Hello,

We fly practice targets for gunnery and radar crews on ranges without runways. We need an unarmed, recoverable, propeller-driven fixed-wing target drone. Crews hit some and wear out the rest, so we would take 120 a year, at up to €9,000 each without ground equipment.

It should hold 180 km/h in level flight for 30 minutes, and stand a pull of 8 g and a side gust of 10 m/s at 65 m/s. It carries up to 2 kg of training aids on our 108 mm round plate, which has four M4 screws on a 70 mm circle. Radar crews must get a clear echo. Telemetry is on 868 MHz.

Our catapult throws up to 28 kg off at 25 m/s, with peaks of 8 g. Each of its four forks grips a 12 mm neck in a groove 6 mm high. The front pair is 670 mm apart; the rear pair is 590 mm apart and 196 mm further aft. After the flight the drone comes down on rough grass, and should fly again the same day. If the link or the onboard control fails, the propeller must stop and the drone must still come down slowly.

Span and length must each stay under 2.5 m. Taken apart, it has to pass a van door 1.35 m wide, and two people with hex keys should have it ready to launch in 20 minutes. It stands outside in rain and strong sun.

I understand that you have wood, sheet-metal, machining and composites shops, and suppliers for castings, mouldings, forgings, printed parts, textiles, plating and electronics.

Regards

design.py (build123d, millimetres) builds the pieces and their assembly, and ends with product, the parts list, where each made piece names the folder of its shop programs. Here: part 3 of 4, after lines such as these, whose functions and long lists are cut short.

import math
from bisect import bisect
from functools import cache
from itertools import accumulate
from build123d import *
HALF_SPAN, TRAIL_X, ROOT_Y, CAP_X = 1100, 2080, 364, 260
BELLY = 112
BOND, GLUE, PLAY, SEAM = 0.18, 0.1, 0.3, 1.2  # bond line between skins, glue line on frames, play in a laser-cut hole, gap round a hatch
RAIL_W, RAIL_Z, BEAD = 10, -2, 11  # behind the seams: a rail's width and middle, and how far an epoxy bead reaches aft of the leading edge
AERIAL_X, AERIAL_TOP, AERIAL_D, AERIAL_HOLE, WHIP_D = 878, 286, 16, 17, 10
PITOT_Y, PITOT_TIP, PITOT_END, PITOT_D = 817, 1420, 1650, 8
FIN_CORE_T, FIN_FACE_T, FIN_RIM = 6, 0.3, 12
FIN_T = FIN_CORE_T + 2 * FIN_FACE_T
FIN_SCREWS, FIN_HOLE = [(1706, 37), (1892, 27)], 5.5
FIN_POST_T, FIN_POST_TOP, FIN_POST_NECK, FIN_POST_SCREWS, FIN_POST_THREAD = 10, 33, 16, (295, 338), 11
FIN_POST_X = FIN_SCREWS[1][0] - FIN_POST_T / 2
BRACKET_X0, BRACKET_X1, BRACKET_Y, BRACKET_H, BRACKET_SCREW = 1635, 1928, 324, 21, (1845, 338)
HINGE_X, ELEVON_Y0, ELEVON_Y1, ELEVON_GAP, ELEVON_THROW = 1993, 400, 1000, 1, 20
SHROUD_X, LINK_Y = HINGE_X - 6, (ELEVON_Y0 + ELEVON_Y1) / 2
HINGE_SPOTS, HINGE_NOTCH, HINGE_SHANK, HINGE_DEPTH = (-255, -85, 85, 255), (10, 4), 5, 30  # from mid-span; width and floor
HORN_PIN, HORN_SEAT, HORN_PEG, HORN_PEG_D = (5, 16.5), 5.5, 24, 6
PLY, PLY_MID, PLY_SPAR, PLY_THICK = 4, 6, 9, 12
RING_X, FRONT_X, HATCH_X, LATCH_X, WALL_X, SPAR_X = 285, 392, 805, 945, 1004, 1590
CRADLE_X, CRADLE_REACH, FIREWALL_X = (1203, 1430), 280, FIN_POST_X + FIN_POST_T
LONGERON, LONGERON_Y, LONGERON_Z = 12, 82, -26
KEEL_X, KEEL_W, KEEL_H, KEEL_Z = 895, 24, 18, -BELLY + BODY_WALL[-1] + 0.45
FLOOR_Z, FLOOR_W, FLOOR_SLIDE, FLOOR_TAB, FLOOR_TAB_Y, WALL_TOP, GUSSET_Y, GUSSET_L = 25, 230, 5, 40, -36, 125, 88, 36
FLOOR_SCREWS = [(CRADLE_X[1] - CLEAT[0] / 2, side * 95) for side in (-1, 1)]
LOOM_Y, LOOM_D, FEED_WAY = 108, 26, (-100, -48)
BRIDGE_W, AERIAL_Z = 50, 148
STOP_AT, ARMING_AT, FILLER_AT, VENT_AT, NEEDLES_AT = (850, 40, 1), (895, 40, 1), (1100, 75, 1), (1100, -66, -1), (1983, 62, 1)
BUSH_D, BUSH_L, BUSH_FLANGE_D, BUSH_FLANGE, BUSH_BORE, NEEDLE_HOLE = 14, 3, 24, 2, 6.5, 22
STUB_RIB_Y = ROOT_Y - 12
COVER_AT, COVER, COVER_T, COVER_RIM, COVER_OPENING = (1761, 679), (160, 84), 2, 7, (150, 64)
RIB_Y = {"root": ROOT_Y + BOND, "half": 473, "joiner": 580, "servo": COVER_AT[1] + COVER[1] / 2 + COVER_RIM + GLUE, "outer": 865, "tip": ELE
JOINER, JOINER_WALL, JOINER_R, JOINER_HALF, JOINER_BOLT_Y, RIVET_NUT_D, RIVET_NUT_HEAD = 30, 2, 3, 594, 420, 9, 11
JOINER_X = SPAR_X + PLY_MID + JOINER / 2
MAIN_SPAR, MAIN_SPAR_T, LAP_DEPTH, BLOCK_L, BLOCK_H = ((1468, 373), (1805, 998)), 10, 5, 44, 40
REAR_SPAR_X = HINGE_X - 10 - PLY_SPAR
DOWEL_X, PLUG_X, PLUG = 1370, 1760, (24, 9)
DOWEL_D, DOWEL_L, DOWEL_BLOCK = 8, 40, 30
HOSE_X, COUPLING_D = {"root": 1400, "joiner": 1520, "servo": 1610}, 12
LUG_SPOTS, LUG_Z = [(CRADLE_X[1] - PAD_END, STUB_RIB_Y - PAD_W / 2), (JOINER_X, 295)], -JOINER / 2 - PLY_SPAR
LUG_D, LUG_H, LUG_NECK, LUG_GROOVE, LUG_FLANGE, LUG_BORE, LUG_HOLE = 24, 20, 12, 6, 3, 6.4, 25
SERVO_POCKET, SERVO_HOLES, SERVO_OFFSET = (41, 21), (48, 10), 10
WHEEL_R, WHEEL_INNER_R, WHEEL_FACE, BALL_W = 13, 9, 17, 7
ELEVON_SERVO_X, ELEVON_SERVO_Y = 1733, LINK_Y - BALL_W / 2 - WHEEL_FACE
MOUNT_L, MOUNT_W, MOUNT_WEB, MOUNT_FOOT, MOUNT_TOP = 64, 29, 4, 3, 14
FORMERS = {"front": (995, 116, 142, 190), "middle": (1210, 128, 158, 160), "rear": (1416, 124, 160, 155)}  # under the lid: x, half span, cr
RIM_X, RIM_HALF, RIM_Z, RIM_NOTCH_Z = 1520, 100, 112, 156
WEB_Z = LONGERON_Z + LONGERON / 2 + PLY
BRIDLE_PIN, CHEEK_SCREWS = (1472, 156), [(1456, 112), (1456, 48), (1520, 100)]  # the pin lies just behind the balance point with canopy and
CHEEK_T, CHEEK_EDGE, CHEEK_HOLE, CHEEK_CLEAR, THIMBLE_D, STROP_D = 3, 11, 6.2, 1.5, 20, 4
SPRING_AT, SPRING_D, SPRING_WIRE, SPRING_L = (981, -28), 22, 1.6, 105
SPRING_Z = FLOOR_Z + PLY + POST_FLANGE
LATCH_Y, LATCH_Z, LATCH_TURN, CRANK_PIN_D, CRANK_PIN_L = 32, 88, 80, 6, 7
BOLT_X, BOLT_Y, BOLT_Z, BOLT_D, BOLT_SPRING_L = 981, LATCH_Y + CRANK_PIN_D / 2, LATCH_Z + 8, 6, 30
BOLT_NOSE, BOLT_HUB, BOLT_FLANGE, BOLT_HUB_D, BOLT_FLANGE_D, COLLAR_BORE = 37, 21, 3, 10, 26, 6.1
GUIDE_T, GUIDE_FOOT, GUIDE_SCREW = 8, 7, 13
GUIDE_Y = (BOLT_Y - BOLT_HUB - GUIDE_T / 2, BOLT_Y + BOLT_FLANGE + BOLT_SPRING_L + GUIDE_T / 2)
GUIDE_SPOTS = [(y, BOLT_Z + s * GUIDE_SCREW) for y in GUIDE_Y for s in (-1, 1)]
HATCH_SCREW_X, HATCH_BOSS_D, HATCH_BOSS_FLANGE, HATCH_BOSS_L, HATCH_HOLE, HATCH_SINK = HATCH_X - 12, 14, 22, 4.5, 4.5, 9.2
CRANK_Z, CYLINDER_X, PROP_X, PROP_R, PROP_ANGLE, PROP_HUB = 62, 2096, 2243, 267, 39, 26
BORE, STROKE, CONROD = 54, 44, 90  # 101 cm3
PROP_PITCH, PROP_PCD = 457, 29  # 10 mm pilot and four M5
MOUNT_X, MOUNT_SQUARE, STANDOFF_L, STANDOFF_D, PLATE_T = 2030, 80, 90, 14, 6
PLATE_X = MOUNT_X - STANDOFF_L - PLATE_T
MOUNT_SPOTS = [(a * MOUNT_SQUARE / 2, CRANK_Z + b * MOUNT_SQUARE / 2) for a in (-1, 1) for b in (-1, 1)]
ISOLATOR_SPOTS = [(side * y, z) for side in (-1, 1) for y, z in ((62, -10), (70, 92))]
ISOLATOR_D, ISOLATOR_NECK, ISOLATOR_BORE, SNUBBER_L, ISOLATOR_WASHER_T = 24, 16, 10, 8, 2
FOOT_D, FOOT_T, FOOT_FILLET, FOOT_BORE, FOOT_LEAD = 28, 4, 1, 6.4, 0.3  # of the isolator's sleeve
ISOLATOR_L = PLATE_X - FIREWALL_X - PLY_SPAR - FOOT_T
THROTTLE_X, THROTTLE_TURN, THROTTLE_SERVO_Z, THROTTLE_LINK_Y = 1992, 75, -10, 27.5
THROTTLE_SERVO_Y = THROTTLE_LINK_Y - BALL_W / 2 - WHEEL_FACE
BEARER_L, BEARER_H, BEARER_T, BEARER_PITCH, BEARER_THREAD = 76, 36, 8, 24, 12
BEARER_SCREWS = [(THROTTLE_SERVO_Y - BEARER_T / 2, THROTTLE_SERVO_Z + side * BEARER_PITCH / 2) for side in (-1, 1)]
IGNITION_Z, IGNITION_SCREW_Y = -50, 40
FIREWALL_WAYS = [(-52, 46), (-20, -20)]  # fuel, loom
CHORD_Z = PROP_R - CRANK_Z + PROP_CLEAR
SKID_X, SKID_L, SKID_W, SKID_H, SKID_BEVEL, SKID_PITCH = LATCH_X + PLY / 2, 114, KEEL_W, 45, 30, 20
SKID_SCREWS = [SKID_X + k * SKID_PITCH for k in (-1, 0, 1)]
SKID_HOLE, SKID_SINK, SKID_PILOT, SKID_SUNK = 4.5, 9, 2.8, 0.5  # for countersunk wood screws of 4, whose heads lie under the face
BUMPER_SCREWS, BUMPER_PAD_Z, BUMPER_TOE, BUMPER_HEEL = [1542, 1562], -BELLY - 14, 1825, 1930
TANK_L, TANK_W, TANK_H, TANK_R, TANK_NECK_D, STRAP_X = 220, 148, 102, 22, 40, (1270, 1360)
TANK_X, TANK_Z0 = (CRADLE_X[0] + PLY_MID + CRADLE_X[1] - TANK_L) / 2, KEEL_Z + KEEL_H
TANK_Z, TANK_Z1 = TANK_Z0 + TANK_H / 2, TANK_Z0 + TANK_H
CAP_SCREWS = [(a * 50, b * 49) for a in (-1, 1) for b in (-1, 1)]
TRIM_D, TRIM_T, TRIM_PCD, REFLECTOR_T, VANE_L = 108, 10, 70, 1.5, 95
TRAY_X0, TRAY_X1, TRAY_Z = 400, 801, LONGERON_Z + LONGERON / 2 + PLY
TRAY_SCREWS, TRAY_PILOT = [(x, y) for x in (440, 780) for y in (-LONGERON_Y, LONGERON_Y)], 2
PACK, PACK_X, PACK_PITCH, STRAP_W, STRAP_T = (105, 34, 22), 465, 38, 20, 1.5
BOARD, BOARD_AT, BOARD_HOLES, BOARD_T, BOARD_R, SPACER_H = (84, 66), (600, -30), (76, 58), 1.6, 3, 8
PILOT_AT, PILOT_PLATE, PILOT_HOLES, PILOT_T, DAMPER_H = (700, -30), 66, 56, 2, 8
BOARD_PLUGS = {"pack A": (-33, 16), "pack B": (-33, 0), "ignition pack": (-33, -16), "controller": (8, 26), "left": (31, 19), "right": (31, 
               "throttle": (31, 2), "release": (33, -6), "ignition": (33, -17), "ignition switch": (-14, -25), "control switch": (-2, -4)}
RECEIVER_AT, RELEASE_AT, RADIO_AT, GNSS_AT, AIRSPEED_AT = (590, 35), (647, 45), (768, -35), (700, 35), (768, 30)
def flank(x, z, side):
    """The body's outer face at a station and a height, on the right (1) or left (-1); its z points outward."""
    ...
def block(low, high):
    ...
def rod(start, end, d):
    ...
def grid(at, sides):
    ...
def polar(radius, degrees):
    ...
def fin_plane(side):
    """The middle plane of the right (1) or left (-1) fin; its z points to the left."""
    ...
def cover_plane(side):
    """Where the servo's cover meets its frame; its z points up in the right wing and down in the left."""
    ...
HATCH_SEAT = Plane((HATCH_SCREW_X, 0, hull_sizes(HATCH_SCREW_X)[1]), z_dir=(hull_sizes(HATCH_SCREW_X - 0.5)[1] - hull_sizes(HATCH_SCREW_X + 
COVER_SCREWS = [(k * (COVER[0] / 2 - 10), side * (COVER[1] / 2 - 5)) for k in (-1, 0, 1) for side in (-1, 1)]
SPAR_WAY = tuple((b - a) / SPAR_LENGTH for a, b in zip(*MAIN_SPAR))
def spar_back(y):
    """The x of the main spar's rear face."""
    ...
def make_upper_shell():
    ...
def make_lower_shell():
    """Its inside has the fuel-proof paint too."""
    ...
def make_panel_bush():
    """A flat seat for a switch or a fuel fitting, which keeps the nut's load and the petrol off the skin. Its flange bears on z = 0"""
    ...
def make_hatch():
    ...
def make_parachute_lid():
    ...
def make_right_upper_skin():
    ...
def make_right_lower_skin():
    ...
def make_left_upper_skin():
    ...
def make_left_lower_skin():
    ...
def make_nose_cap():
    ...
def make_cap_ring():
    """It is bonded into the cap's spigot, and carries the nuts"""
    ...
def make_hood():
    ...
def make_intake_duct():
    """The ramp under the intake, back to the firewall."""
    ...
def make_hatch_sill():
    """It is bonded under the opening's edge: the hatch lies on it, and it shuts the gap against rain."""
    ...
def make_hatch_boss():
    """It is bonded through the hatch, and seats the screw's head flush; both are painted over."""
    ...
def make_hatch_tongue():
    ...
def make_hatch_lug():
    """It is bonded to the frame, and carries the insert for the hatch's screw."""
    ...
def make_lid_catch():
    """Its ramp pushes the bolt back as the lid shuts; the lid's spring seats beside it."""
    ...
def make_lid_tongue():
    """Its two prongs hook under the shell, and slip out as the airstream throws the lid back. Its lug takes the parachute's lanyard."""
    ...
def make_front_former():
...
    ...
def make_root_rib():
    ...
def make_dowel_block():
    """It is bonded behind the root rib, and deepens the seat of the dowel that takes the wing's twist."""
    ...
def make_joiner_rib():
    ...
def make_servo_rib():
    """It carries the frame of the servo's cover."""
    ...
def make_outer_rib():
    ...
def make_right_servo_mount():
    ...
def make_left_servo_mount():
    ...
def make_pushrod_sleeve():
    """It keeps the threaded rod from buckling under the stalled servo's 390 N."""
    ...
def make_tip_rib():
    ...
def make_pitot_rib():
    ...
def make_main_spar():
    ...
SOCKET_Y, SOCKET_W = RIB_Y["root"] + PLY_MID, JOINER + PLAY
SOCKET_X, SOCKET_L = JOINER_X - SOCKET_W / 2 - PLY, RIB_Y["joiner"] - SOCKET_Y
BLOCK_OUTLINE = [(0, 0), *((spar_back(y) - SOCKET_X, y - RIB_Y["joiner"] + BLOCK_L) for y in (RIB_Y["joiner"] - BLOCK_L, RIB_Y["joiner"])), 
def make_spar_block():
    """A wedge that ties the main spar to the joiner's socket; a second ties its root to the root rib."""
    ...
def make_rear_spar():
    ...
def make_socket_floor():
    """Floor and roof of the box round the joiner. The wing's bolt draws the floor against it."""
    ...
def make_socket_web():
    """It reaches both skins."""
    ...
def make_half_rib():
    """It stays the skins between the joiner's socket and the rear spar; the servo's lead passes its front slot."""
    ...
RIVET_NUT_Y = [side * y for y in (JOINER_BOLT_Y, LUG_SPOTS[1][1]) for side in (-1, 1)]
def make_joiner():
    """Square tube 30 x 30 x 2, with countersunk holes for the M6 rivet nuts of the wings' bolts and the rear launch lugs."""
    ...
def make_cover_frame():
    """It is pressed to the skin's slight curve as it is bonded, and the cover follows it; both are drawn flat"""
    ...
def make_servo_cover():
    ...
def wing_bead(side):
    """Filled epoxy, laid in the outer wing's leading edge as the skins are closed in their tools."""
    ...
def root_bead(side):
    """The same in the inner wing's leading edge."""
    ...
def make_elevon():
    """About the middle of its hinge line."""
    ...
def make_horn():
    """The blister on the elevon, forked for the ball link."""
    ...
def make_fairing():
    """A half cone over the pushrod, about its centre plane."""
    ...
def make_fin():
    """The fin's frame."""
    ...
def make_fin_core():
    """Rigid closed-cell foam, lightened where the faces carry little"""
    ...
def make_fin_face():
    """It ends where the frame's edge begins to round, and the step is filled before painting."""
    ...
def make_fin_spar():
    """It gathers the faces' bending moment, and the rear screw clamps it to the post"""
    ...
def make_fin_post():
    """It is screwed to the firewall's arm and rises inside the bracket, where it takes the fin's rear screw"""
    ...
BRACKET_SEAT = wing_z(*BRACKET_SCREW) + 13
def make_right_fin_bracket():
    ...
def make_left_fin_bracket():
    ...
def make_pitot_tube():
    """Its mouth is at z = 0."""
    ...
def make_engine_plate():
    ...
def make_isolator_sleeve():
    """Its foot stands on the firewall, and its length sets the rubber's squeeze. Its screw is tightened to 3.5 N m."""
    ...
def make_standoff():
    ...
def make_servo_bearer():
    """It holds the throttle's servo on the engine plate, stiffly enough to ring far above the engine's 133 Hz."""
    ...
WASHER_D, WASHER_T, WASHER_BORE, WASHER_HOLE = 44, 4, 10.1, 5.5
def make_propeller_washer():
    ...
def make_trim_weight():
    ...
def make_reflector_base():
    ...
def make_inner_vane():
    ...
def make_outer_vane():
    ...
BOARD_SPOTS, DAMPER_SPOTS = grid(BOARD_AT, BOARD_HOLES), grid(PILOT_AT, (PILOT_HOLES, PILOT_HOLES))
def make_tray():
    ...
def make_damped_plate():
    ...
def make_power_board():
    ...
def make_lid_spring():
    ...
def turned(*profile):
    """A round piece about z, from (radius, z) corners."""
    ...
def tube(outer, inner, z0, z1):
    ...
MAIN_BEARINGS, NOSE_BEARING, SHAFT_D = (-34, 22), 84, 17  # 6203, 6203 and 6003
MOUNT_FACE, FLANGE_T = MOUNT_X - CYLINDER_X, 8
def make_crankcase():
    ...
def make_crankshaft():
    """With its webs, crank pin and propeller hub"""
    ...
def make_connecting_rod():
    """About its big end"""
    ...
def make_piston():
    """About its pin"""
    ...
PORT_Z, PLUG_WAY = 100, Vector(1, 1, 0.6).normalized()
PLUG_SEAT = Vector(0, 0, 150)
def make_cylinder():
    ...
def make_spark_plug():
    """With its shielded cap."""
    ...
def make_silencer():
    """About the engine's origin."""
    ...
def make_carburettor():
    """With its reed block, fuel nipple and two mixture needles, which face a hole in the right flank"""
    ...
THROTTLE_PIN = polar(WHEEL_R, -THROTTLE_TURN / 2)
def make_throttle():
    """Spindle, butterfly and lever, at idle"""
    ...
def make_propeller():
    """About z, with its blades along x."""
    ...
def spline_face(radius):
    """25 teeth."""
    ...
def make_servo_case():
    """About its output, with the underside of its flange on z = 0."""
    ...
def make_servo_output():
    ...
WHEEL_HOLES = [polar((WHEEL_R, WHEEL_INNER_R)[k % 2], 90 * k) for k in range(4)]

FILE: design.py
def make_servo_wheel():
    with BuildPart() as part:
        add(turned((1.6, 11.6), (4.5, 11.6), (4.5, 14), (WHEEL_R + 3.5, 14), (WHEEL_R + 3.5, WHEEL_FACE), (1.6, WHEEL_FACE)))
        extrude(spline_face(2.97), amount=15, dir=(0, 0, 1), mode=Mode.SUBTRACT)
        with Locations([(*p, WHEEL_FACE) for p in WHEEL_HOLES]):
            Hole(1.5)
    return part.part


LINK_REACH, LINK_THREAD = 17, 9


def make_link_ball():
    with BuildPart() as part:
        Sphere(3.2)
        Cylinder(2.25, BALL_W)
        Hole(1.52)
    return part.part


def make_link_socket():
    """Its M3 thread points along x."""
    with BuildPart() as part:
        Cylinder(4.7, 3.6)
        add(rod((4, 0, 0), (LINK_REACH, 0, 0), 5))
        Sphere(3.24, mode=Mode.SUBTRACT)
        add(rod((LINK_REACH - LINK_THREAD - 2, 0, 0), (LINK_REACH, 0, 0), 3), mode=Mode.SUBTRACT)
    return part.part


def make_hinge_fork():
    with BuildPart() as part:
        add([rod((-26, 0, 0), (-1, 0, 0), HINGE_SHANK - 0.1), rod((0, -3.5, 0), (0, 3.5, 0), 6)])
        add(block((-3.6, -1.25, -4), (4, 1.25, 4)), mode=Mode.SUBTRACT)
        add(rod((0, -3, 0), (0, 3, 0), 2))
    return part.part


def make_hinge_tongue():
    with BuildPart() as part:
        add([rod((4, 0, 0), (28, 0, 0), HINGE_SHANK - 0.1), rod((0, -1.2, 0), (0, 1.2, 0), 6), block((0, -1.2, -2), (5, 1.2, 2))])
        add(rod((0, -2, 0), (0, 2, 0), 2.06), mode=Mode.SUBTRACT)
    return part.part


# Bought: equipment

def casing(length, width, height, radius=2, sockets=0):
    """A unit that stands on z = 0, with keyed sockets in its lid."""
    with BuildPart() as part:
        Box(length, width, height, align=(Align.CENTER, Align.CENTER, Align.MIN))
        fillet(part.edges(), radius)
        if sockets:
            with Locations((0, 0, height)), GridLocations(SOCKET_PITCH, 1, sockets, 1):
                Box(5, 10, 2, mode=Mode.SUBTRACT)
    return part.part


SOCKET_PITCH, UNIT_H = 7, 14
TANK_NIPPLES, TANK_NECK = [(0, TANK_Z + 9), (8, TANK_Z - 5), (-8, TANK_Z - 5)], 26  # feed, fill and vent; 3 mm bore


def make_tank():
    """Its origin lies in its front wall, which has the neck. The pickup and the vent's riser inside it aren't drawn"""
    with BuildPart() as part:
        add(casing(TANK_L, TANK_W, TANK_H, TANK_R).translate((TANK_L / 2, 0, TANK_Z0)))
        add(casing(TANK_L - 3, TANK_W - 3, TANK_H - 3, TANK_R - 1.5).translate((TANK_L / 2, 0, TANK_Z0 + 1.5)), mode=Mode.SUBTRACT)
        add(rod((2, 0, TANK_Z), (-14, 0, TANK_Z), TANK_NECK_D))
        for y, z in TANK_NIPPLES:
            add(rod((0, y, z), (-TANK_NECK, y, z), 4.5))
            add(rod((3, y, z), (-TANK_NECK, y, z), 3), mode=Mode.SUBTRACT)
    return part.part


VENT_THREAD, VENT_L = 9, 18


def fuel_fitting(spout):
    """Its flange bears on z = 0, and its mouth stands out by spout."""
    return turned((1.5, -spout), (3, -spout), (3, -2), (5, -2), (6, 0), (3, 0), (3, VENT_THREAD), (2.25, VENT_THREAD), (2.25, VENT_L), (1.5, VENT_L))


COUPLING_BARB, COUPLING_SPIGOT = 16, 6

def make_hose_union():
    """The wing's half of the pitot hose's coupling, in a rib that stands on z = 0. It mates as the wing slides home; its O-ring isn't drawn"""
    r, spigot = COUPLING_D / 2, COUPLING_SPIGOT / 2 - 0.05
    return turned((1.25, -13), (spigot - 0.8, -13), (spigot, -12), (spigot, -2), (r + 2, -2), (r + 2, 0), (r, 0), (r, 8), (2, 8), (2, COUPLING_BARB), (1.25, COUPLING_BARB))


def make_hose_socket():
    """The body's half, likewise."""
    r, bore = COUPLING_D / 2, COUPLING_SPIGOT / 2
    return turned((bore + 1, -2), (r + 2, -2), (r + 2, 0), (r, 0), (r, 10), (2, 10), (2, COUPLING_BARB), (1.25, COUPLING_BARB), (1.25, 8), (bore, 8), (bore, -1))


def make_thimble():
    """A solid steel thimble in the strop's eye."""
    r = THIMBLE_D / 2
    return turned((3.1, 0), (r, 0), (r, 3), (r - 3, 5), (r - 3, PLY_THICK - 5), (r, PLY_THICK - 3), (r, PLY_THICK), (3.1, PLY_THICK))


def make_isolator():
    """The cushion between the sleeve's foot and the engine plate, as squeezed, with a neck through the plate."""
    bore, neck = ISOLATOR_BORE / 2, ISOLATOR_NECK / 2
    return turned((bore, FOOT_FILLET), (bore + FOOT_FILLET, 0), (ISOLATOR_D / 2, 0), (ISOLATOR_D / 2, ISOLATOR_L), (neck, ISOLATOR_L), (neck, ISOLATOR_L + PLATE_T), (bore, ISOLATOR_L + PLATE_T))


def make_tank_strap():
    """Over the tank, and round both longerons."""
    outside, low = LONGERON_Y + LONGERON / 2, LONGERON_Z - LONGERON / 2
    with BuildPart() as part:
        with BuildSketch(Plane.YZ):
            with BuildSketch(mode=Mode.PRIVATE) as inside:
                with Locations((0, TANK_Z1 - TANK_R)):
                    SlotOverall(TANK_W, 2 * TANK_R)
                Polygon((-outside, low), (outside, low), (outside, low + LONGERON), (TANK_W / 2 - 2, TANK_Z1 - 12), (2 - TANK_W / 2, TANK_Z1 - 12), (-outside, low + LONGERON), align=None)
            offset(inside.sketch, amount=STRAP_T)
            add(inside.sketch, mode=Mode.SUBTRACT)
            with Locations((0, low)):
                Rectangle(2 * (outside - LONGERON), 10, mode=Mode.SUBTRACT)
        extrude(amount=STRAP_W / 2, both=True)
    return part.part


def make_pack_strap():
    """Round a pack and the tray, whose top is z = 0."""
    with BuildPart() as part:
        with BuildSketch(Plane.YZ), Locations((0, (PACK[2] - PLY) / 2)):
            RectangleRounded(PACK[1] + 2 * STRAP_T, PACK[2] + PLY + 2 * STRAP_T, STRAP_T)
            Rectangle(PACK[1], PACK[2] + PLY, mode=Mode.SUBTRACT)
        extrude(amount=STRAP_W / 2, both=True)
    return part.part


CHUTE = (415, 200, 104)
CHUTE_X = (WALL_X + PLY + CRADLE_X[1]) / 2


def make_ignition_unit():
    """Its back lies on z = 0."""
    with BuildPart() as part:
        add(casing(64, 28, 18))
        with BuildSketch():
            SlotOverall(2 * IGNITION_SCREW_Y + 10, 12)
            with Locations([(s * IGNITION_SCREW_Y, 0) for s in (-1, 1)]):
                Circle(1.6, mode=Mode.SUBTRACT)
        extrude(amount=3)
    return part.part


def make_aerial():
    """Its base stands on z = 0."""
    high, foot = AERIAL_TOP - AERIAL_Z, 38
    return turned((0, -11), (3, -11), (3, 0), (AERIAL_D / 2, 0), (AERIAL_D / 2, foot), (WHIP_D / 2, foot + 5), (WHIP_D / 2, high - 2), (WHIP_D / 2 - 2, high), (0, high))


def make_switch():
    """Its shoulder lies on z = 0, and its lever points down."""
    with BuildPart() as part:
        add(turned((0, -20), (1.6, -19), (1.3, -9), (3, -9), (3, 0), (0, 0)))
        add(block((-6.5, -6, 0), (6.5, 6, 14)))
    return part.part


def make_wing_connector():
    """Either half; its mating face lies on z = 0."""
    with BuildPart() as part:
        Box(*PLUG, 15, align=(Align.CENTER, Align.CENTER, Align.MIN))
        chamfer(part.edges().filter_by(Axis.Z).group_by(Axis.X)[0], 2)
    return part.part


def bobbin(d, high, thread, stud):
    """A rubber mount or spacer that stands on z = 0: stud below, tapped hole above."""
    return turned((0, -stud), (thread / 2, -stud), (thread / 2, 0), (d / 2, 0), (d / 2, high), (thread / 2, high), (thread / 2, high - bobbin_depth(thread)), (0, high - bobbin_depth(thread)))


def bobbin_depth(thread):
    return thread + 3


# Bought: fasteners

def screw(d, length, head, key):
    """head: its (radius, z) corners from the rim up; key: its socket across flats."""
    with BuildPart() as part:
        add(turned((0, -length), (0.38 * d, -length), (d / 2, 0.12 * d - length), (d / 2, 0), *head, (0, head[-1][1])))
        with BuildSketch(Plane.XY.offset(head[-1][1])):
            RegularPolygon(key / 2, 6, major_radius=False)
        extrude(amount=-0.55 * head[-1][1], mode=Mode.SUBTRACT)
    return part.part


def cap_screw(d, length):
    r, key = {3: (2.75, 2.5), 4: (3.5, 3), 5: (4.25, 4), 6: (5, 5)}[d]
    return screw(d, length, [(r, 0), (r, 0.9 * d), (0.9 * r, d)], key)


def button_screw(d, length):
    r, key = {3: (2.85, 2), 4: (3.8, 2.5), 5: (4.75, 3), 6: (5.25, 4)}[d]
    return screw(d, length, [(r, 0), (r, 0.08 * d), (0.8 * r, 0.36 * d), (0.4 * d, 0.55 * d)], key)


def countersunk_screw(d, length):
    with BuildPart() as part:
        add(turned((0, -length), (0.4 * d, -length), (d / 2, 0.1 * d - length), (d / 2, -0.62 * d), (1.12 * d, 0), (0, 0)))
        with BuildSketch():
            RegularPolygon(d / 3, 6, major_radius=False)
        extrude(amount=-0.4 * d, mode=Mode.SUBTRACT)
    return part.part


def tapping_screw(d, length):
    return turned((0, -length), (0.1 * d, -length), (d / 2, 0.8 * d - length), (d / 2, 0), (0.95 * d, 0), (0.95 * d, 0.48 * d), (0.62 * d, 0.83 * d), (0, 0.83 * d))


def wood_screw(d, length):
    return turned((0, -length), (0.15, -length), (d / 2, 1.2 * d - length), (d / 2, -d / 2), (d, 0), (0, 0))


def nut(d, thin=False):
    flats, low, high, collar = {3: (5.5, 1.5, 2.4, 4), 4: (7, 2, 3.2, 5), 6: (10, 3, 5.2, 7)}[d]
    with BuildPart() as part:
        with BuildSketch():
            RegularPolygon(flats / 2, 6, major_radius=False)
        extrude(amount=low if thin else high)
        if not thin:
            Cylinder(0.45 * flats, collar, align=(Align.CENTER, Align.CENTER, Align.MIN))
        Hole(d / 2)
    return part.part


TEE_NUTS = {3: (5, 3.8), 4: (7, 5.5), 6: (9.5, 8.5)}  # the flange's radius, the barrel's length


def tee_nut(d):
    """Its flange bears on z = 0."""
    flange, barrel = TEE_NUTS[d]
    return turned((d / 2, -barrel), (d / 2 + 0.5, -barrel), (d / 2 + 0.5, 0), (flange, 0), (flange, 1), (d / 2, 1))


def rivet_nut():
    """M6; its countersunk head lies flush at z = 0."""
    r, head = RIVET_NUT_D / 2, RIVET_NUT_HEAD / 2
    return turned((3, -14), (r, -14), (r, r - head), (head, 0), (3, 0))


def dowel(d, length):
    return turned((0, 0), (0.4 * d, 0), (d / 2, 0.1 * d), (d / 2, length - 0.1 * d), (0.4 * d, length), (0, length))


# Placing

SIDES = (-1, 1)  # left, right
X, Y, Z = Vector(1, 0, 0), Vector(0, 1, 0), Vector(0, 0, 1)
UP = Pos(0, 0, CHORD_Z)


def at(x, y=0, z=0, way=Z, along=None):
    """A place on the aircraft, with a piece's z along way and its x along along."""
    return UP * Plane((x, y, z), x_dir=along or (Y if abs(Vector(way).X) > 0.9 else X), z_dir=way).location


def frame_at(x):
    return at(x, way=X)


def rib_at(side, y, thick):
    return at(0, side * y + thick * (side > 0), 0, -Y)


def spar_at(side, x, thick):
    return at(x + thick * (side < 0), 0, 0, X * side, Y * side)


def main_spar_at(side):
    (x, y), (u, v) = MAIN_SPAR[0], SPAR_WAY
    way = Vector(side * v, -u, 0)
    return at(*(Vector(x, side * y, 0) - way * MAIN_SPAR_T / 2), way, Vector(u, side * v, 0))


def cover_at(side, low, thick):
    return UP * cover_plane(side).location * Pos(0, 0, low if side > 0 else -low - thick)


def fin_at(side, spot, out, way):
    """On a fin's screw, out from its middle plane; way 1 points outboard."""
    return UP * fin_plane(side).location * Pos(*spot, -side * out) * Rot(180 * (side * way > 0), 0, 0)


def in_bush(place, out):
    """On the axis of a bush in the flank, out from its flange's seat, with z outward."""
    return flank(*place).offset(GLUE + out)


def spot(x, y=0, z=0):
    return [x, y, z + CHORD_Z]


def names(piece, *numbers):
    return [f"{piece}-{n}" for n in numbers]


def every(piece, count, first=1):
    return names(piece, *range(first, first + count))


def joined(how, copy, *others):
    return [[copy, other, how] for other in others]


def paired(how, first, second):
    return [[a, b, how] for a, b in zip(first, second)]


def put(copies, way=None, travel=30, **more):
    return {"put": [copies] if isinstance(copies, str) else copies, **({"from": list(way), "travel": travel} if way else {}), **more}


def thread(d, start, end, male=False):
    return {"male": male, "d": d, "pitch": {3: 0.5, 4: 0.7, 5: 0.8, 6: 1}[d], "from": list(start), "to": list(end)}


def made(name, material, finish=None, **more):
    return {name: {"folder": name.lower().replace(" ", "_"), "material": material, **({"finish": finish} if finish else {}), **more}}


def bought(name, sold_as, finish=None, material=None, grams=None, **more):
    return {name: {"bought": sold_as, **{k: v for k, v in (("finish", finish), ("material", material), ("grams", grams)) if v}, **more}}


def lead(d, finish, *corners):
    """A cable or hose along straights, with bends of a little over three diameters' radius."""
    points = [Vector(spot(*c)) for c in corners]
    ways = [(b - a).normalized() for a, b in zip(points, points[1:])]
    through = [(points[0], ways[0])]
    for corner, before, after in zip(points[1:], ways, ways[1:]):
        back = 3.3 * d * math.tan(math.radians(before.get_angle(after)) / 2)
        through += [(corner - before * back, before), (corner + after * back, after)]
    return {"d": d, "finish": finish, "through": [["airframe", list(p), list(w)] for p, w in [*through, (points[-1], ways[-1])]]}


if __name__ == "__main__":
    engine = at(CYLINDER_X, 0, CRANK_Z)
    blades = Vector(0, *polar(1, PROP_ANGLE))
    hub = at(PROP_X, 0, CRANK_Z, X, blades)
    idle = Vector(THROTTLE_PIN[0], 0, THROTTLE_PIN[1])
    # Servos: left elevon, right elevon, throttle, latch
    servos = [*(at(ELEVON_SERVO_X, s * ELEVON_SERVO_Y, 0, Y * s) for s in SIDES), at(THROTTLE_X, THROTTLE_SERVO_Y, THROTTLE_SERVO_Z, Y), at(LATCH_X + PLY, LATCH_Y, LATCH_Z, X, Z)]
    wheels = [*servos[:2], at(THROTTLE_X, THROTTLE_SERVO_Y, THROTTLE_SERVO_Z, Y, idle), servos[3]]
    servo_holes = grid((-SERVO_OFFSET, 0), SERVO_HOLES)
    # Pushrods, from the servo's pin to the horn's or lever's: left, right, throttle
    links = [*((Vector(ELEVON_SERVO_X, s * LINK_Y, -WHEEL_INNER_R), Vector(HINGE_X + HORN_PIN[0], s * LINK_Y, HORN_PIN[1])) for s in SIDES),
             tuple(Vector(THROTTLE_X, THROTTLE_LINK_Y, z) + idle for z in (THROTTLE_SERVO_Z, CRANK_Z))]
    link_ways = [(b - a).normalized() for a, b in links]
    ELEVON_ROD, THROTTLE_ROD = 250, 55
    board_z, pilot_z, reflector_x = TRAY_Z + SPACER_H, TRAY_Z + DAMPER_H, RING_X - REFLECTOR_T
    trim_spots = [polar(TRIM_PCD / 2, 45 + 90 * k) for k in range(4)]
    # Switches and fuel fittings: stop switch, arming switch, filler, vent
    bushes = (STOP_AT, ARMING_AT, FILLER_AT, VENT_AT)
    outer_seats, inner_seats = [UP * in_bush(p, BUSH_FLANGE).location for p in bushes], [UP * in_bush(p, -BUSH_L).location for p in bushes]
    inward = Rot(180, 0, 0)
    lugs = [(x, s * y) for x, y in LUG_SPOTS for s in SIDES]
    cheek_face = PLY_THICK / 2 + CHEEK_T
    hinge_spots = [at(HINGE_X, s * LINK_Y + y) for s in SIDES for y in HINGE_SPOTS]
    firewall_aft, plate_aft = FIREWALL_X + PLY_SPAR, PLATE_X + PLATE_T
    stock = cache(lambda maker, *sizes: maker(*sizes))

    assembly = Compound(children=[
        UP * make_upper_shell(),  # Upper shell-1
        UP * make_lower_shell(),  # Lower shell-1
        UP * make_nose_cap(),  # Nose cap-1
        UP * make_hatch(),  # Hatch-1
        UP * make_parachute_lid(),  # Parachute lid-1
        UP * make_hood(),  # Hood-1
        UP * make_intake_duct(),  # Intake duct-1
        UP * make_left_upper_skin(),  # Left upper skin-1
        UP * make_left_lower_skin(),  # Left lower skin-1
        UP * make_right_upper_skin(),  # Right upper skin-1
        UP * make_right_lower_skin(),  # Right lower skin-1
        *[UP * fin_plane(s).location * stock(make_fin) for s in SIDES],  # Fin
        UP * make_left_fin_bracket(),  # Left fin bracket-1
        UP * make_right_fin_bracket(),  # Right fin bracket-1
        *[UP * fin_plane(s).location * Pos(0, 0, -FIN_CORE_T / 2) * stock(make_fin_core) for s in SIDES],  # Fin core
        *[UP * fin_plane(s).location * Pos(0, 0, -FIN_CORE_T / 2) * stock(make_fin_spar) for s in SIDES],  # Fin spar
        *[UP * fin_plane(s).location * Pos(0, 0, z) * stock(make_fin_face) for s in SIDES for z in (-FIN_T / 2, FIN_CORE_T / 2)],  # Fin face
        *[spar_at(s, FIN_POST_X, FIN_POST_T) * stock(make_fin_post) for s in SIDES],  # Fin post
        *[at(firewall_aft, s * y, 0, X) * stock(tube, 10, 5.3, 0, 1) for s in SIDES for y in FIN_POST_SCREWS],  # Post washer
        *[at(firewall_aft + 1, s * y, 0, X) * stock(cap_screw, 5, 20) for s in SIDES for y in FIN_POST_SCREWS],  # Post screw
        *[fin_at(s, p, FIN_T / 2, 1) * stock(button_screw, 5, 16) for s in SIDES for p in FIN_SCREWS],  # Fin screw
        *[fin_at(s, FIN_SCREWS[0], -FIN_T / 2, 1) * stock(tube, 6, 5, -8, 0) for s in SIDES],  # Fin insert
        *[at(FIN_SCREWS[0][0], s * (STUB_RIB_Y + PLY_MID), 0, Y * s) * stock(button_screw, 4, 12) for s in SIDES],  # Bracket screw
        *[at(FIN_SCREWS[0][0], s * STUB_RIB_Y, 0, Y * s) * stock(tube, 5, 4, -6, 0) for s in SIDES],  # Bracket insert
        *[at(BRACKET_SCREW[0], s * BRACKET_SCREW[1], BRACKET_SEAT) * stock(tapping_screw, 3.5, 32) for s in SIDES],  # Bracket foot screw
        at(AERIAL_X, 0, AERIAL_Z) * make_aerial(),  # Aerial-1
        at(PITOT_TIP, PITOT_Y, 0, X) * make_pitot_tube(),  # Pitot tube-1

        frame_at(RING_X) * make_nose_ring(),  # Nose ring-1
        frame_at(FRONT_X) * make_front_frame(),  # Front frame-1
        frame_at(HATCH_X) * make_hatch_frame(),  # Hatch frame-1
        frame_at(LATCH_X) * make_latch_frame(),  # Latch frame-1
        frame_at(CRADLE_X[0]) * make_front_cradle(),  # Front cradle-1
        frame_at(CRADLE_X[1]) * make_rear_cradle(),  # Rear cradle-1
        frame_at(SPAR_X) * make_spar_frame(),  # Spar frame-1
        frame_at(FIREWALL_X) * make_firewall(),  # Firewall-1
        *[at(0, 0, RAIL_Z - s * PLY_THICK / 2, Z * s) * stock(make_seam_rail) for s in SIDES],  # Seam rail
        UP * root_bead(-1),  # Left root bead-1
        UP * root_bead(1),  # Right root bead-1
        frame_at(WALL_X) * make_bay_wall(),  # Bay wall-1
        frame_at(RIM_X) * make_bay_rim(),  # Bay rim-1
        at(0, 0, FLOOR_Z) * make_bay_floor(),  # Bay floor-1
        *[at(*p, FLOOR_Z - PLY_SPAR) * stock(make_floor_cleat) for p in FLOOR_SCREWS],  # Floor cleat
        *[at(*p, FLOOR_Z - PLY_SPAR, -Z) * stock(tee_nut, 4) for p in FLOOR_SCREWS],  # Floor nut
        *[at(*p, FLOOR_Z + PLY) * stock(cap_screw, 4, 16) for p in FLOOR_SCREWS],  # Floor screw
        *[at(WALL_X, s * GUSSET_Y - PLY / 2, FLOOR_Z + PLY, Y, -X) * stock(make_bay_gusset) for s in SIDES],  # Bay gusset
        at(AERIAL_X, 0, AERIAL_Z - PLY) * make_bridge_plate(),  # Bridge plate-1
        *[at(FRONT_X, s * LONGERON_Y, LONGERON_Z) * stock(make_longeron) for s in SIDES],  # Longeron
        at(KEEL_X, 0, KEEL_Z) * make_keel(),  # Keel-1
        at(SKID_X, 0, -BELLY) * make_skid(),  # Skid-1
        *[at(x, 0, SKID_SUNK - BELLY - SKID_H, -Z) * stock(wood_screw, 4, 60) for x in SKID_SCREWS],  # Skid screw
        at(0, 0, 0, -Y) * make_tail_bumper(),  # Tail bumper-1
        *[at(x, 0, SKID_SUNK + BUMPER_PAD_Z, -Z) * stock(wood_screw, 4, 30) for x in BUMPER_SCREWS],  # Bumper screw
        *[at(*p, LUG_Z, Z, X if p[0] > SPAR_X else -X) * stock(make_lug_pad) for p in lugs],  # Lug pad
        *[at(*p, LUG_Z + PLY_SPAR) * stock(tee_nut, 6) for p in lugs[:2]],  # Lug nut
        *[at(*p, LUG_Z) * stock(make_launch_lug) for p in lugs],  # Launch lug
        *[at(*p, LUG_Z - LUG_H, -Z) * stock(button_screw, 6, 40) for p in lugs],  # Lug screw
        *[rib_at(s, STUB_RIB_Y, PLY_MID) * stock(make_stub_rib) for s in SIDES],  # Stub rib
        *[at(BRACKET_SCREW[0], s * BRACKET_SCREW[1]) * stock(make_stub_spar) for s in SIDES],  # Stub spar
        at(JOINER_X) * make_joiner(),  # Joiner-1
        *[at(JOINER_X, y, -JOINER / 2, -Z) * stock(rivet_nut) for y in RIVET_NUT_Y],  # Rivet nut
        at(0, PLY_THICK / 2, 0, -Y) * make_bridle_web(),  # Bridle web-1
        at(WEB_MIDDLE, 0, WEB_Z - PLY) * make_bridle_deck(),  # Bridle deck-1
        *[at(0, y, 0, -Y) * stock(make_bridle_cheek) for y in (-PLY_THICK / 2, cheek_face)],  # Bridle cheek
        at(BRIDLE_PIN[0], -PLY_THICK / 2, BRIDLE_PIN[1], Y) * make_thimble(),  # Bridle thimble-1
        *[at(x, cheek_face, z, Y) * stock(cap_screw, 6, 30) for x, z in (BRIDLE_PIN, *CHEEK_SCREWS)],  # Bridle screw
        *[at(x, -cheek_face, z, -Y) * stock(nut, 6) for x, z in (BRIDLE_PIN, *CHEEK_SCREWS)],  # Bridle nut
        *[at(JOINER_X, s * JOINER_BOLT_Y, -JOINER / 2 - PLY, -Z) * stock(button_screw, 6, 20) for s in SIDES],  # Wing bolt

        *[rib_at(s, RIB_Y["root"], PLY_MID) * stock(make_root_rib) for s in SIDES],  # Root rib
        *[rib_at(s, RIB_Y["half"], PLY) * stock(make_half_rib) for s in SIDES],  # Half rib
        *[rib_at(s, RIB_Y["joiner"], PLY) * stock(make_joiner_rib) for s in SIDES],  # Joiner rib
        *[rib_at(s, RIB_Y["servo"], PLY) * stock(make_servo_rib) for s in SIDES],  # Servo rib
        *[rib_at(s, RIB_Y["outer"], PLY) * stock(make_outer_rib) for s in SIDES],  # Outer rib
        *[rib_at(s, RIB_Y["tip"], PLY) * stock(make_tip_rib) for s in SIDES],  # Tip rib
        rib_at(1, PITOT_Y - PLY_THICK / 2, PLY_THICK) * make_pitot_rib(),  # Pitot rib-1
        *[main_spar_at(s) * stock(make_main_spar) for s in SIDES],  # Main spar
        *[spar_at(s, REAR_SPAR_X, PLY_SPAR) * stock(make_rear_spar) for s in SIDES],  # Rear spar
        *[at(JOINER_X, s * JOINER_BOLT_Y, z, Z, X * s) * stock(make_socket_floor) for s in SIDES for z in (-JOINER / 2 - PLY, JOINER / 2 + PLAY)],  # Socket floor
        *[spar_at(s, x, PLY) * stock(make_socket_web) for s in SIDES for x in (SOCKET_X, SOCKET_X + PLY + SOCKET_W)],  # Socket web
        *[at(x, s * y, 0, Z * s) * stock(make_spar_block) for s in SIDES for x, y in ((spar_back(SOCKET_Y) - BLOCK_OUTLINE[1][0], SOCKET_Y), (SOCKET_X, RIB_Y["joiner"] - BLOCK_L))],  # Spar block
        UP * wing_bead(-1),  # Left wing bead-1
        UP * wing_bead(1),  # Right wing bead-1
        *[at(DOWEL_X, s * (ROOT_Y + DOWEL_L / 2), 0, Y * -s) * stock(dowel, DOWEL_D, DOWEL_L) for s in SIDES],  # Wing dowel
        *[at(DOWEL_X, s * SOCKET_Y, 0, Y * s) * stock(make_dowel_block) for s in SIDES],  # Dowel block
        *[at(PLUG_X, s * ROOT_Y, 0, Y * -s) * stock(make_wing_connector) for s in SIDES],  # Wing socket
        *[at(PLUG_X, s * ROOT_Y, 0, Y * s) * stock(make_wing_connector) for s in SIDES],  # Wing plug
        *[cover_at(s, 0, PLY) * stock(make_cover_frame) for s in SIDES],  # Cover frame
        *[cover_at(s, -COVER_T, COVER_T) * stock(make_servo_cover) for s in SIDES],  # Servo cover
        *[cover_at(s, -COVER_T, 0) * Location(p, (180 * (s > 0), 0, 0)) * stock(button_screw, 3, 8) for s in SIDES for p in COVER_SCREWS],  # Cover screw
        *[cover_at(s, PLY, 0) * Location(p, (180 * (s < 0), 0, 0)) * stock(tee_nut, 3) for s in SIDES for p in COVER_SCREWS],  # Cover nut
        UP * make_left_servo_mount(),  # Left servo mount-1
        UP * make_right_servo_mount(),  # Right servo mount-1
        *[at(0, s * LINK_Y) * stock(make_fairing) for s in SIDES],  # Fairing
        *[at(HINGE_X, s * LINK_Y) * stock(make_elevon) for s in SIDES],  # Elevon
        *[at(HINGE_X, s * LINK_Y) * stock(make_horn) for s in SIDES],  # Horn
        *[at(*(end + Y * HORN_SEAT), Y) * stock(button_screw, 3, 16) for _, end in links[:2]],  # Horn screw
        *[at(*(end - Y * HORN_SEAT), -Y) * stock(nut, 3) for _, end in links[:2]],  # Horn nut
        *[place * stock(make_hinge_fork) for place in hinge_spots],  # Hinge fork
        *[place * stock(make_hinge_tongue) for place in hinge_spots],  # Hinge tongue

        *[place * stock(make_servo_case) for place in servos],  # Servo case
        *[place * stock(make_servo_output) for place in wheels],  # Servo output
        *[place * stock(make_servo_wheel) for place in wheels],  # Servo wheel
        *[place * Pos(0, 0, WHEEL_FACE) * stock(button_screw, 3, 8) for place in wheels],  # Wheel screw
        *[place * Pos(*p, 2.5) * stock(cap_screw, 3, 12) for place in (*servos[:2], servos[3]) for p in servo_holes],  # Servo screw
        *[servos[2] * Pos(*p, 2.5) * stock(cap_screw, 3, 10) for p in servo_holes],  # Throttle servo screw
        *[place * Pos(*p, -t) * inward * stock(nut, 3) for place, t in zip((*servos[:2], servos[3]), (MOUNT_WEB, MOUNT_WEB, PLY)) for p in servo_holes],  # Servo nut
        *[at(*end, Y) * stock(make_link_ball) for link in links for end in link],  # Link ball
        *[at(*end, Y, way * s) * stock(make_link_socket) for link, way in zip(links, link_ways) for end, s in zip(link, (1, -1))],  # Link socket
        *[at(*(end + way * s * LINK_REACH), way * s, way.cross(Y)) * stock(nut, 3, True) for link, way in zip(links, link_ways) for end, s in zip(link, (1, -1))],  # Lock nut
        *[at(*((a + b) / 2 + way * ELEVON_ROD / 2), way) * stock(rod, (0, 0, -ELEVON_ROD), (0, 0, 0), 3) for (a, b), way in zip(links[:2], link_ways)],  # Elevon pushrod
        *[at(*((a + b) / 2), way) * stock(make_pushrod_sleeve) for (a, b), way in zip(links[:2], link_ways)],  # Pushrod sleeve
        at(*((links[2][0] + links[2][1]) / 2 + Z * THROTTLE_ROD / 2)) * rod((0, 0, -THROTTLE_ROD), (0, 0, 0), 3),  # Throttle pushrod-1
        *[at(*(end + Y * s * BALL_W / 2), Y * s) * stock(button_screw, 3, 10) for end, s in ((links[0][0], -1), (links[1][0], 1), (links[2][0], 1), (links[2][1], 1))],  # Link screw

        UP * make_hatch_tongue(),  # Hatch tongue-1
        UP * make_hatch_lug(),  # Hatch lug-1
        UP * make_hatch_sill(),  # Hatch sill-1
        UP * HATCH_SEAT.location * make_hatch_boss(),  # Hatch boss-1
        UP * HATCH_SEAT.location * Pos(0, 0, -HATCH_BOSS_L) * tube(5, 4, -8, 0),  # Hatch insert-1
        UP * HATCH_SEAT.location * Pos(0, 0, 1.12 * 4 - HATCH_SINK / 2) * countersunk_screw(4, 12),  # Hatch screw-1
        UP * make_lid_tongue(),  # Lid tongue-1
        frame_at(FORMERS["front"][0]) * make_front_former(),  # Front former-1
        frame_at(FORMERS["middle"][0]) * make_middle_former(),  # Middle former-1
        frame_at(FORMERS["rear"][0]) * make_rear_former(),  # Rear former-1
        at(*SPRING_AT, FLOOR_Z + PLY) * make_spring_post(),  # Spring post-1
        at(*SPRING_AT, SPRING_Z) * make_lid_spring(),  # Lid spring-1
        UP * make_lid_catch(),  # Lid catch-1
        at(BOLT_X, BOLT_Y - BOLT_NOSE, BOLT_Z, Y) * dowel(BOLT_D, 80),  # Latch bolt-1

        at(BOLT_X, BOLT_Y, BOLT_Z, Y) * make_bolt_collar(),  # Bolt collar-1
        at(BOLT_X, BOLT_Y + BOLT_FLANGE, BOLT_Z, Y) * make_bolt_spring(),  # Bolt spring-1
        *[at(BOLT_X, y, BOLT_Z, Y) * stock(make_bolt_guide) for y in GUIDE_Y],  # Bolt guide
        *[at(LATCH_X + PLY + GUIDE_FOOT, y, z, X) * stock(cap_screw, 3, 16) for y, z in GUIDE_SPOTS],  # Guide screw
        *[at(LATCH_X, y, z, -X) * stock(nut, 3) for y, z in GUIDE_SPOTS],  # Guide nut
        wheels[3] * Pos(WHEEL_R, 0, WHEEL_FACE) * tube(CRANK_PIN_D, 3.2, 0, CRANK_PIN_L),  # Crank sleeve-1
        wheels[3] * Pos(WHEEL_R, 0, WHEEL_FACE + CRANK_PIN_L) * stock(button_screw, 3, 10),  # Crank screw-1
        at(CHUTE_X, 0, FLOOR_Z + PLY) * casing(*CHUTE, 35),  # Parachute-1

        engine * make_crankcase(),  # Crankcase-1
        engine * make_cylinder(),  # Cylinder-1
        engine * make_crankshaft(),  # Crankshaft-1
        engine * Pos(0, 0, STROKE / 2) * make_connecting_rod(),  # Connecting rod-1
        engine * Pos(0, 0, STROKE / 2 + CONROD) * make_piston(),  # Piston-1
        *[at(CYLINDER_X + x, 0, CRANK_Z, X) * stock(tube, 40, 24.5, 0, 12) for x in MAIN_BEARINGS],  # Main bearing outer ring
        *[at(CYLINDER_X + x, 0, CRANK_Z, X) * stock(tube, 24.4, SHAFT_D, 0, 12) for x in MAIN_BEARINGS],  # Main bearing inner ring
        at(CYLINDER_X + NOSE_BEARING, 0, CRANK_Z, X) * tube(35, 22.9, 0, 10),  # Nose bearing outer ring-1
        at(CYLINDER_X + NOSE_BEARING, 0, CRANK_Z, X) * tube(22.8, SHAFT_D, 0, 10),  # Nose bearing inner ring-1
        at(CYLINDER_X + 98, 0, CRANK_Z, X) * tube(30, SHAFT_D, 0, 7),  # Shaft seal-1
        engine * Plane(PLUG_SEAT, z_dir=PLUG_WAY).location * make_spark_plug(),  # Spark plug-1
        engine * make_silencer(),  # Silencer-1
        engine * make_carburettor(),  # Carburettor-1
        at(THROTTLE_X, 0, CRANK_Z) * make_throttle(),  # Throttle-1
        hub * make_propeller(),  # Propeller-1
        hub * Pos(0, 0, PROP_HUB / 2) * make_propeller_washer(),  # Propeller washer-1
        *[hub * Pos(*polar(PROP_PCD / 2, 45 + 90 * k), PROP_HUB / 2 + WASHER_T) * stock(cap_screw, 5, 40) for k in range(4)],  # Propeller screw
        frame_at(PLATE_X) * make_engine_plate(),  # Engine plate-1
        *[at(plate_aft, y, z, X) * stock(make_standoff) for y, z in MOUNT_SPOTS],  # Standoff
        *[at(x, y, z, X * s) * stock(cap_screw, 6, 20) for x, s in ((PLATE_X, -1), (MOUNT_X + FLANGE_T, 1)) for y, z in MOUNT_SPOTS],  # Standoff screw
        *[at(firewall_aft + FOOT_T, y, z, X) * stock(make_isolator) for y, z in ISOLATOR_SPOTS],  # Isolator
        *[at(firewall_aft, y, z, X) * stock(make_isolator_sleeve) for y, z in ISOLATOR_SPOTS],  # Isolator sleeve
        *[at(plate_aft, y, z, X) * stock(tube, ISOLATOR_D, ISOLATOR_BORE, 0, SNUBBER_L) for y, z in ISOLATOR_SPOTS],  # Snubber
        *[at(plate_aft + SNUBBER_L, y, z, X) * stock(tube, ISOLATOR_D, 6.4, 0, ISOLATOR_WASHER_T) for y, z in ISOLATOR_SPOTS],  # Isolator washer
        *[at(FIREWALL_X, y, z, -X) * stock(tee_nut, 6) for y, z in ISOLATOR_SPOTS],  # Isolator nut
        *[at(plate_aft + SNUBBER_L + ISOLATOR_WASHER_T, y, z, X) * stock(cap_screw, 6, 55) for y, z in ISOLATOR_SPOTS],  # Isolator screw
        at(plate_aft, THROTTLE_SERVO_Y - BEARER_T, THROTTLE_SERVO_Z, Y) * make_servo_bearer(),  # Servo bearer-1
        *[at(PLATE_X, y, z, -X) * stock(cap_screw, 4, 16) for y, z in BEARER_SCREWS],  # Bearer screw
        at(firewall_aft, 0, IGNITION_Z, X) * make_ignition_unit(),  # Ignition unit-1
        *[at(firewall_aft + 3, s * IGNITION_SCREW_Y, IGNITION_Z, X) * stock(tapping_screw, 2.9, 13) for s in SIDES],  # Ignition screw
        at(TANK_X) * make_tank(),  # Tank-1
        *[at(x) * stock(make_tank_strap) for x in STRAP_X],  # Tank strap
        *[place * Pos(0, 0, -BUSH_FLANGE) * stock(make_panel_bush) for place in outer_seats],  # Panel bush
        outer_seats[2] * inward * fuel_fitting(4),  # Filler valve-1
        outer_seats[3] * inward * fuel_fitting(20),  # Vent nipple-1
        *[place * inward * stock(nut, 6, True) for place in inner_seats[2:]],  # Vent nut
        at(HOSE_X["root"], RIB_Y["root"], 0, Y) * make_hose_union(),  # Hose union-1
        at(HOSE_X["root"], STUB_RIB_Y + PLY_MID, 0, -Y) * make_hose_socket(),  # Hose socket-1

        frame_at(RING_X - PLY_MID) * make_cap_ring(),  # Cap ring-1
        *[at(RING_X - PLY_MID, y, z, -X) * stock(tee_nut, 4) for y, z in CAP_SCREWS],  # Cap nut
        *[at(RING_X + PLY_MID, y, z, X) * stock(cap_screw, 4, 16) for y, z in CAP_SCREWS],  # Cap screw
        *[frame_at(RING_X + PLY_MID + k * TRIM_T) * stock(make_trim_weight) for k in range(2)],  # Trim weight
        frame_at(reflector_x) * make_reflector_base(),  # Reflector base-1
        at(reflector_x, 0, -REFLECTOR_T / 2, Z, Y) * make_inner_vane(),  # Inner vane-1
        at(reflector_x, REFLECTOR_T / 2, 0, -Y, Z) * make_outer_vane(),  # Outer vane-1
        *[at(RING_X + PLY_MID + 2 * TRIM_T, y, z, X) * stock(cap_screw, 4, 35) for y, z in trim_spots],  # Trim screw
        *[at(reflector_x, y, z, -X) * stock(nut, 4) for y, z in trim_spots],  # Trim nut
        at(0, 0, TRAY_Z - PLY) * make_tray(),  # Tray-1
        *[at(*p, TRAY_Z) * stock(tapping_screw, 2.9, 13) for p in TRAY_SCREWS],  # Tray screw
        *[at(PACK_X, k * PACK_PITCH, TRAY_Z) * stock(casing, *PACK) for k in (1, 0, -1)],  # Battery pack
        *[at(PACK_X, k * PACK_PITCH, TRAY_Z) * stock(make_pack_strap) for k in (1, 0, -1)],  # Pack strap
        at(*BOARD_AT, board_z) * make_power_board(),  # Power board-1
        *[at(*p, TRAY_Z) * stock(bobbin, 5.5, SPACER_H, 3, 9) for p in BOARD_SPOTS],  # Board spacer
        *[at(*p, TRAY_Z) * stock(bobbin, 8, DAMPER_H, 3, 9) for p in DAMPER_SPOTS],  # Damper
        *[at(*p, TRAY_Z - PLY, -Z) * stock(nut, 3) for p in BOARD_SPOTS + DAMPER_SPOTS],  # Tray nut
        *[at(*p, z) * stock(button_screw, 3, 6) for spots, z in ((BOARD_SPOTS, board_z + BOARD_T), (DAMPER_SPOTS, pilot_z + PILOT_T)) for p in spots],  # Board screw
        at(*PILOT_AT, pilot_z) * make_damped_plate(),  # Damped plate-1
        at(*PILOT_AT, pilot_z + PILOT_T) * casing(44, 44, UNIT_H, 2, 5),  # Flight controller-1
        at(*RECEIVER_AT, TRAY_Z) * casing(47, 25, UNIT_H, 2, 1),  # Receiver-1
        at(*RADIO_AT, TRAY_Z) * casing(50, 28, UNIT_H, 2, 3),  # Telemetry radio-1
        at(*GNSS_AT, TRAY_Z) * casing(40, 40, UNIT_H, 2, 1),  # Satellite receiver-1
        at(*AIRSPEED_AT, TRAY_Z) * casing(32, 22, UNIT_H, 2, 3),  # Airspeed sensor-1
        at(*RELEASE_AT, TRAY_Z) * casing(52, 46, UNIT_H, 2, 3),  # Release unit-1
        inner_seats[0] * inward * stock(make_switch),  # Stop switch-1
        inner_seats[1] * inward * stock(make_switch),  # Arming switch-1
        *[place * stock(nut, 6, True) for place in (at(AERIAL_X, 0, AERIAL_Z - PLY, -Z), *outer_seats[:2])],  # Panel nut
    ])

    ORANGE, WHITE, BLACK, DARK, SKIN = "#d9590a paint", "#e4e8ea paint", "#0a0a0a paint", "#4a4b4e paint", "ASA"
    ENGINE = "two-stroke petrol motor 101 cm3, 6 kW, air-cooled"  # one unit; its transfer ports, ring, balls, needles and screws aren't drawn
    SERVO, LINK, HINGE = "digital servo 40 x 20 x 38, 7.4 V, 3.5 N m, steel gears 300:1", "ball link M3", "pinned hinge point 4.9"
    EPOXY = "epoxy resin with microballoon filler"
    SHELLS, RODS = ["Upper shell-1", "Lower shell-1"], ["Elevon pushrod-1", "Elevon pushrod-2", "Throttle pushrod-1"]
    LID_FORMERS = ["Front former-1", "Middle former-1", "Rear former-1"]
    FRAMES = ["Front frame-1", "Hatch frame-1", "Latch frame-1", "Front cradle-1", "Rear cradle-1", "Spar frame-1", "Firewall-1"]
    RADIOS = ["Receiver-1", "Telemetry radio-1", "Satellite receiver-1", "Airspeed sensor-1", "Release unit-1"]
    CRANK = ["Crankshaft-1", *every("Main bearing inner ring", 2), "Nose bearing inner ring-1"]
    CASE = ["Crankcase-1", "Cylinder-1", *every("Main bearing outer ring", 2), "Nose bearing outer ring-1", "Shaft seal-1", "Spark plug-1", "Silencer-1", "Carburettor-1"]
    WINGS, CORES = ((1, "Left", -1), (2, "Right", 1)), ((-2, "brown"), (0, "red"), (2, "orange"))

    def servo_steps(n, way):
        first = 4 * min(n, 3) - 3
        screws = [put(every("Throttle servo screw", 4), way)] if n == 3 else [put(every("Servo screw", 4, first), way), put(every("Servo nut", 4, first), -way, 12)]
        return [put(names("Servo case", n) + names("Servo output", n), way, 50), *screws, put(f"Servo wheel-{n}", way, 10), put(f"Wheel screw-{n}", way, 15)]

    def link_group(n):
        ends = [(k, link_ways[n - 1] * s) for k, s in ((2 * n - 1, -1), (2 * n, 1))]
        return {"group": f"pushrod {n}", "steps": [put(RODS[n - 1]), *[put(f"Pushrod sleeve-{n}", link_ways[n - 1], 260)] * (n < 3), *(step for k, way in ends for step in (put(f"Lock nut-{k}", way), put([f"Link socket-{k}", f"Link ball-{k}"], way)))]}

    def servo_body(n):
        return [f"Servo output-{n}", f"Servo wheel-{n}", f"Wheel screw-{n}"]

    def pair(piece, n):
        return every(piece, 2, 2 * n - 1)

    def ribs(n):
        return [f"{piece}-{n}" for piece in ("Root rib", "Joiner rib", "Servo rib", "Outer rib", "Tip rib", "Half rib")]

    def wing_frame(n):
        return [*ribs(n), f"Main spar-{n}", f"Rear spar-{n}", *pair("Socket web", n), *["Pitot rib-1"] * (n == 2)]

    def wing_steps(n, name, s):
        out, hinges = Y * s, every("Hinge fork", 4, 4 * n - 3) + every("Hinge tongue", 4, 4 * n - 3)
        up, left = cover_plane(s).z_dir * s, fin_plane(s).z_dir
        return [
            link_group(n),
            {"group": f"servo {n}", "steps": [put(f"Servo cover-{n}"), put(f"{name} servo mount-1", Z), *servo_steps(n, out)]},
            {"group": f"elevon {n}", "steps": [put(f"Elevon-{n}"), put(f"Horn-{n}", Z), put(hinges, -X, 50)]},
            {"group": f"cover frame {n}", "steps": [put(f"Cover frame-{n}"), put(every("Cover nut", 6, 6 * n - 5), up)]},
            {"group": f"spar {n}", "steps": [
                put(f"Main spar-{n}"), put(pair("Spar block", n), X), put(f"Socket web-{2 * n - 1}", X), put(pair("Socket floor", n), X), put(f"Socket web-{2 * n}", X)]},
            {"group": f"wing {n}", "steps": [
                put(f"{name} lower skin-1"), put([f"@cover frame {n}", f"Rear spar-{n}"], Z, 70), put(f"@servo {n}", -up, 60), put(every("Cover screw", 6, 6 * n - 5), -up),
                put(f"@pushrod {n}", out), put(f"Link screw-{n}", out), put(f"@spar {n}", Z, 70), put([*ribs(n), *["Pitot rib-1"] * (n == 2)], Z, 70),
                put([f"Wing dowel-{n}", f"Wing plug-{n}"], -out, 40), put(f"Dowel block-{n}", out, 20), *[put("Pitot tube-1", -X, 100), put("Hose union-1", -Y)] * (n == 2),
                put(f"{name} wing bead-1", in_place="poured"), put(f"{name} upper skin-1", Z, 70),
                put(f"@elevon {n}", X, 60), put(f"Horn screw-{n}", Y), put(f"Horn nut-{n}", -Y), put(f"Fairing-{n}", Z)]},
            put(f"@wing {n}", out, 260), put(f"Wing bolt-{n}", -Z, 40),
            {"group": f"fin {n}", "steps": [put(f"Fin face-{2 * n - 1}"), put(f"Fin-{n}", left), put([f"Fin core-{n}", f"Fin spar-{n}"], left), put(f"Fin face-{2 * n}", left)]},
            put(f"@fin {n}", left * -s + Z * 0.1), put(pair("Fin screw", n), left * -s)]

    def bush_steps(n, fitting, nut_copy):
        """A switch goes into its bush from inside, a fuel fitting from outside."""
        out = flank(*bushes[n - 1]).z_dir
        way = -out if n < 3 else out
        return [put(f"Panel bush-{n}", out), put(fitting, way), put(nut_copy, -way, 15)]

    def from_board(plug, high):
        x, y = (a + b for a, b in zip(BOARD_AT, BOARD_PLUGS[plug]))
        return (x, y, board_z + BOARD_T), (x, y, high)

    def from_unit(place, socket, high, base=TRAY_Z):
        return (place[0] + socket * SOCKET_PITCH, place[1], base + UNIT_H - 1), (place[0] + socket * SOCKET_PITCH, place[1], high)

    def to_controller(socket, high):
        return from_unit(PILOT_AT, socket, high, pilot_z + PILOT_T)[::-1]

    def loom(y, z, end=CRADLE_X[1] + 30):
        """Along the right wall, through the frames."""
        return (HATCH_X - 30, LOOM_Y + y, z), (end, LOOM_Y + y, z)

    def over_joiner(y):
        return (SPAR_X - 40, y, 30), (JOINER_X + 35, y, 30)

    def into_fitting(place, end):
        """Along the axis of a switch or a fuel fitting, to its inner end."""
        return [tuple(in_bush(place, end - back).origin) for back in (20, 0)]

    sole_x = (BUMPER_TOE + BUMPER_HEEL) / 2
    soles = {"Skid-1": spot(SKID_X, 0, -BELLY - SKID_H), "Tail bumper-1": spot(sole_x, 0, sole_z(sole_x))}
    chute_top = FLOOR_Z + PLY + CHUTE[2]
    plug_cap = Vector(CYLINDER_X, 0, CRANK_Z) + PLUG_SEAT + PLUG_WAY * 95
    plug_down = PLUG_WAY.cross(PLUG_WAY.cross(Z)).normalized()
    nipples, (fuel_way, loom_way) = [(TANK_X - TANK_NECK, y, z) for y, z in TANK_NIPPLES], FIREWALL_WAYS
    switch_end, barb_end, riser_y = -BUSH_L - 14, BUSH_FLANGE - VENT_L, FLOOR_W / 2 + 9

    product = {
        "name": "Delta-wing aerial target with pusher engine",
        "yearly": 120,
        "pieces": {
            **{k: v for name in ("Upper shell", "Lower shell", "Hatch", "Parachute lid", "Left upper skin", "Left lower skin", "Right upper skin", "Right lower skin", "Servo cover", "Hatch sill")
               for k, v in made(name, SKIN, ORANGE).items()},
            **{k: v for name in ("Left fin bracket", "Right fin bracket", "Fairing", "Panel bush", "Hatch boss") for k, v in made(name, "PA12", ORANGE).items()},
            **{k: v for name in ("Hatch tongue", "Hatch lug", "Lid tongue", "Spring post", "Lid catch", "Bolt guide", "Left servo mount", "Right servo mount") for k, v in made(name, "PA12", "grey plastic").items()},
            **{k: v for name in ("Cap ring", "Nose ring", "Front frame", "Hatch frame", "Latch frame", "Front cradle", "Rear cradle", "Spar frame", "Firewall", "Bay wall", "Bay floor", "Bay gusset", "Bay rim",
                                 "Bridge plate", "Stub rib", "Root rib", "Joiner rib", "Servo rib", "Outer rib", "Tip rib", "Pitot rib", "Rear spar", "Socket floor", "Socket web",
                                 "Cover frame", "Floor cleat", "Tray", "Seam rail", "Bridle web", "Bridle deck", "Lug pad", "Half rib", "Dowel block",
                                 "Front former", "Middle former", "Rear former") for k, v in made(name, "plywood", "plywood").items()},
            **made("Nose cap", SKIN, WHITE), **made("Horn", "PA12", WHITE), **made("Intake duct", "PA12", BLACK), **made("Hood", "PA12", ORANGE, inside=BLACK),
            **made("Fin", "plywood", ORANGE), **made("Fin face", "aluminium 6061-T6", ORANGE), **made("Fin core", "foam", "#d8d2b0 plastic"),
            **made("Elevon", "spruce", WHITE), **made("Keel", "ash", "ash"), **{k: v for name in ("Longeron", "Main spar", "Stub spar", "Spar block") for k, v in made(name, "spruce", "spruce").items()},
            **made("Skid", "HDPE", "#d9590a plastic"), **made("Tail bumper", "plywood", ORANGE), **made("Pitot tube", "brass C360", "brass"),
            **made("Launch lug", "aluminium 7075-T6", "aluminium"), **made("Bolt collar", "brass C360", "brass"),
            **{k: v for name in ("Joiner", "Engine plate", "Standoff", "Servo bearer", "Pushrod sleeve", "Propeller washer", "Fin spar", "Fin post", "Bridle cheek")
               for k, v in made(name, "aluminium 6061-T6", "aluminium").items()},
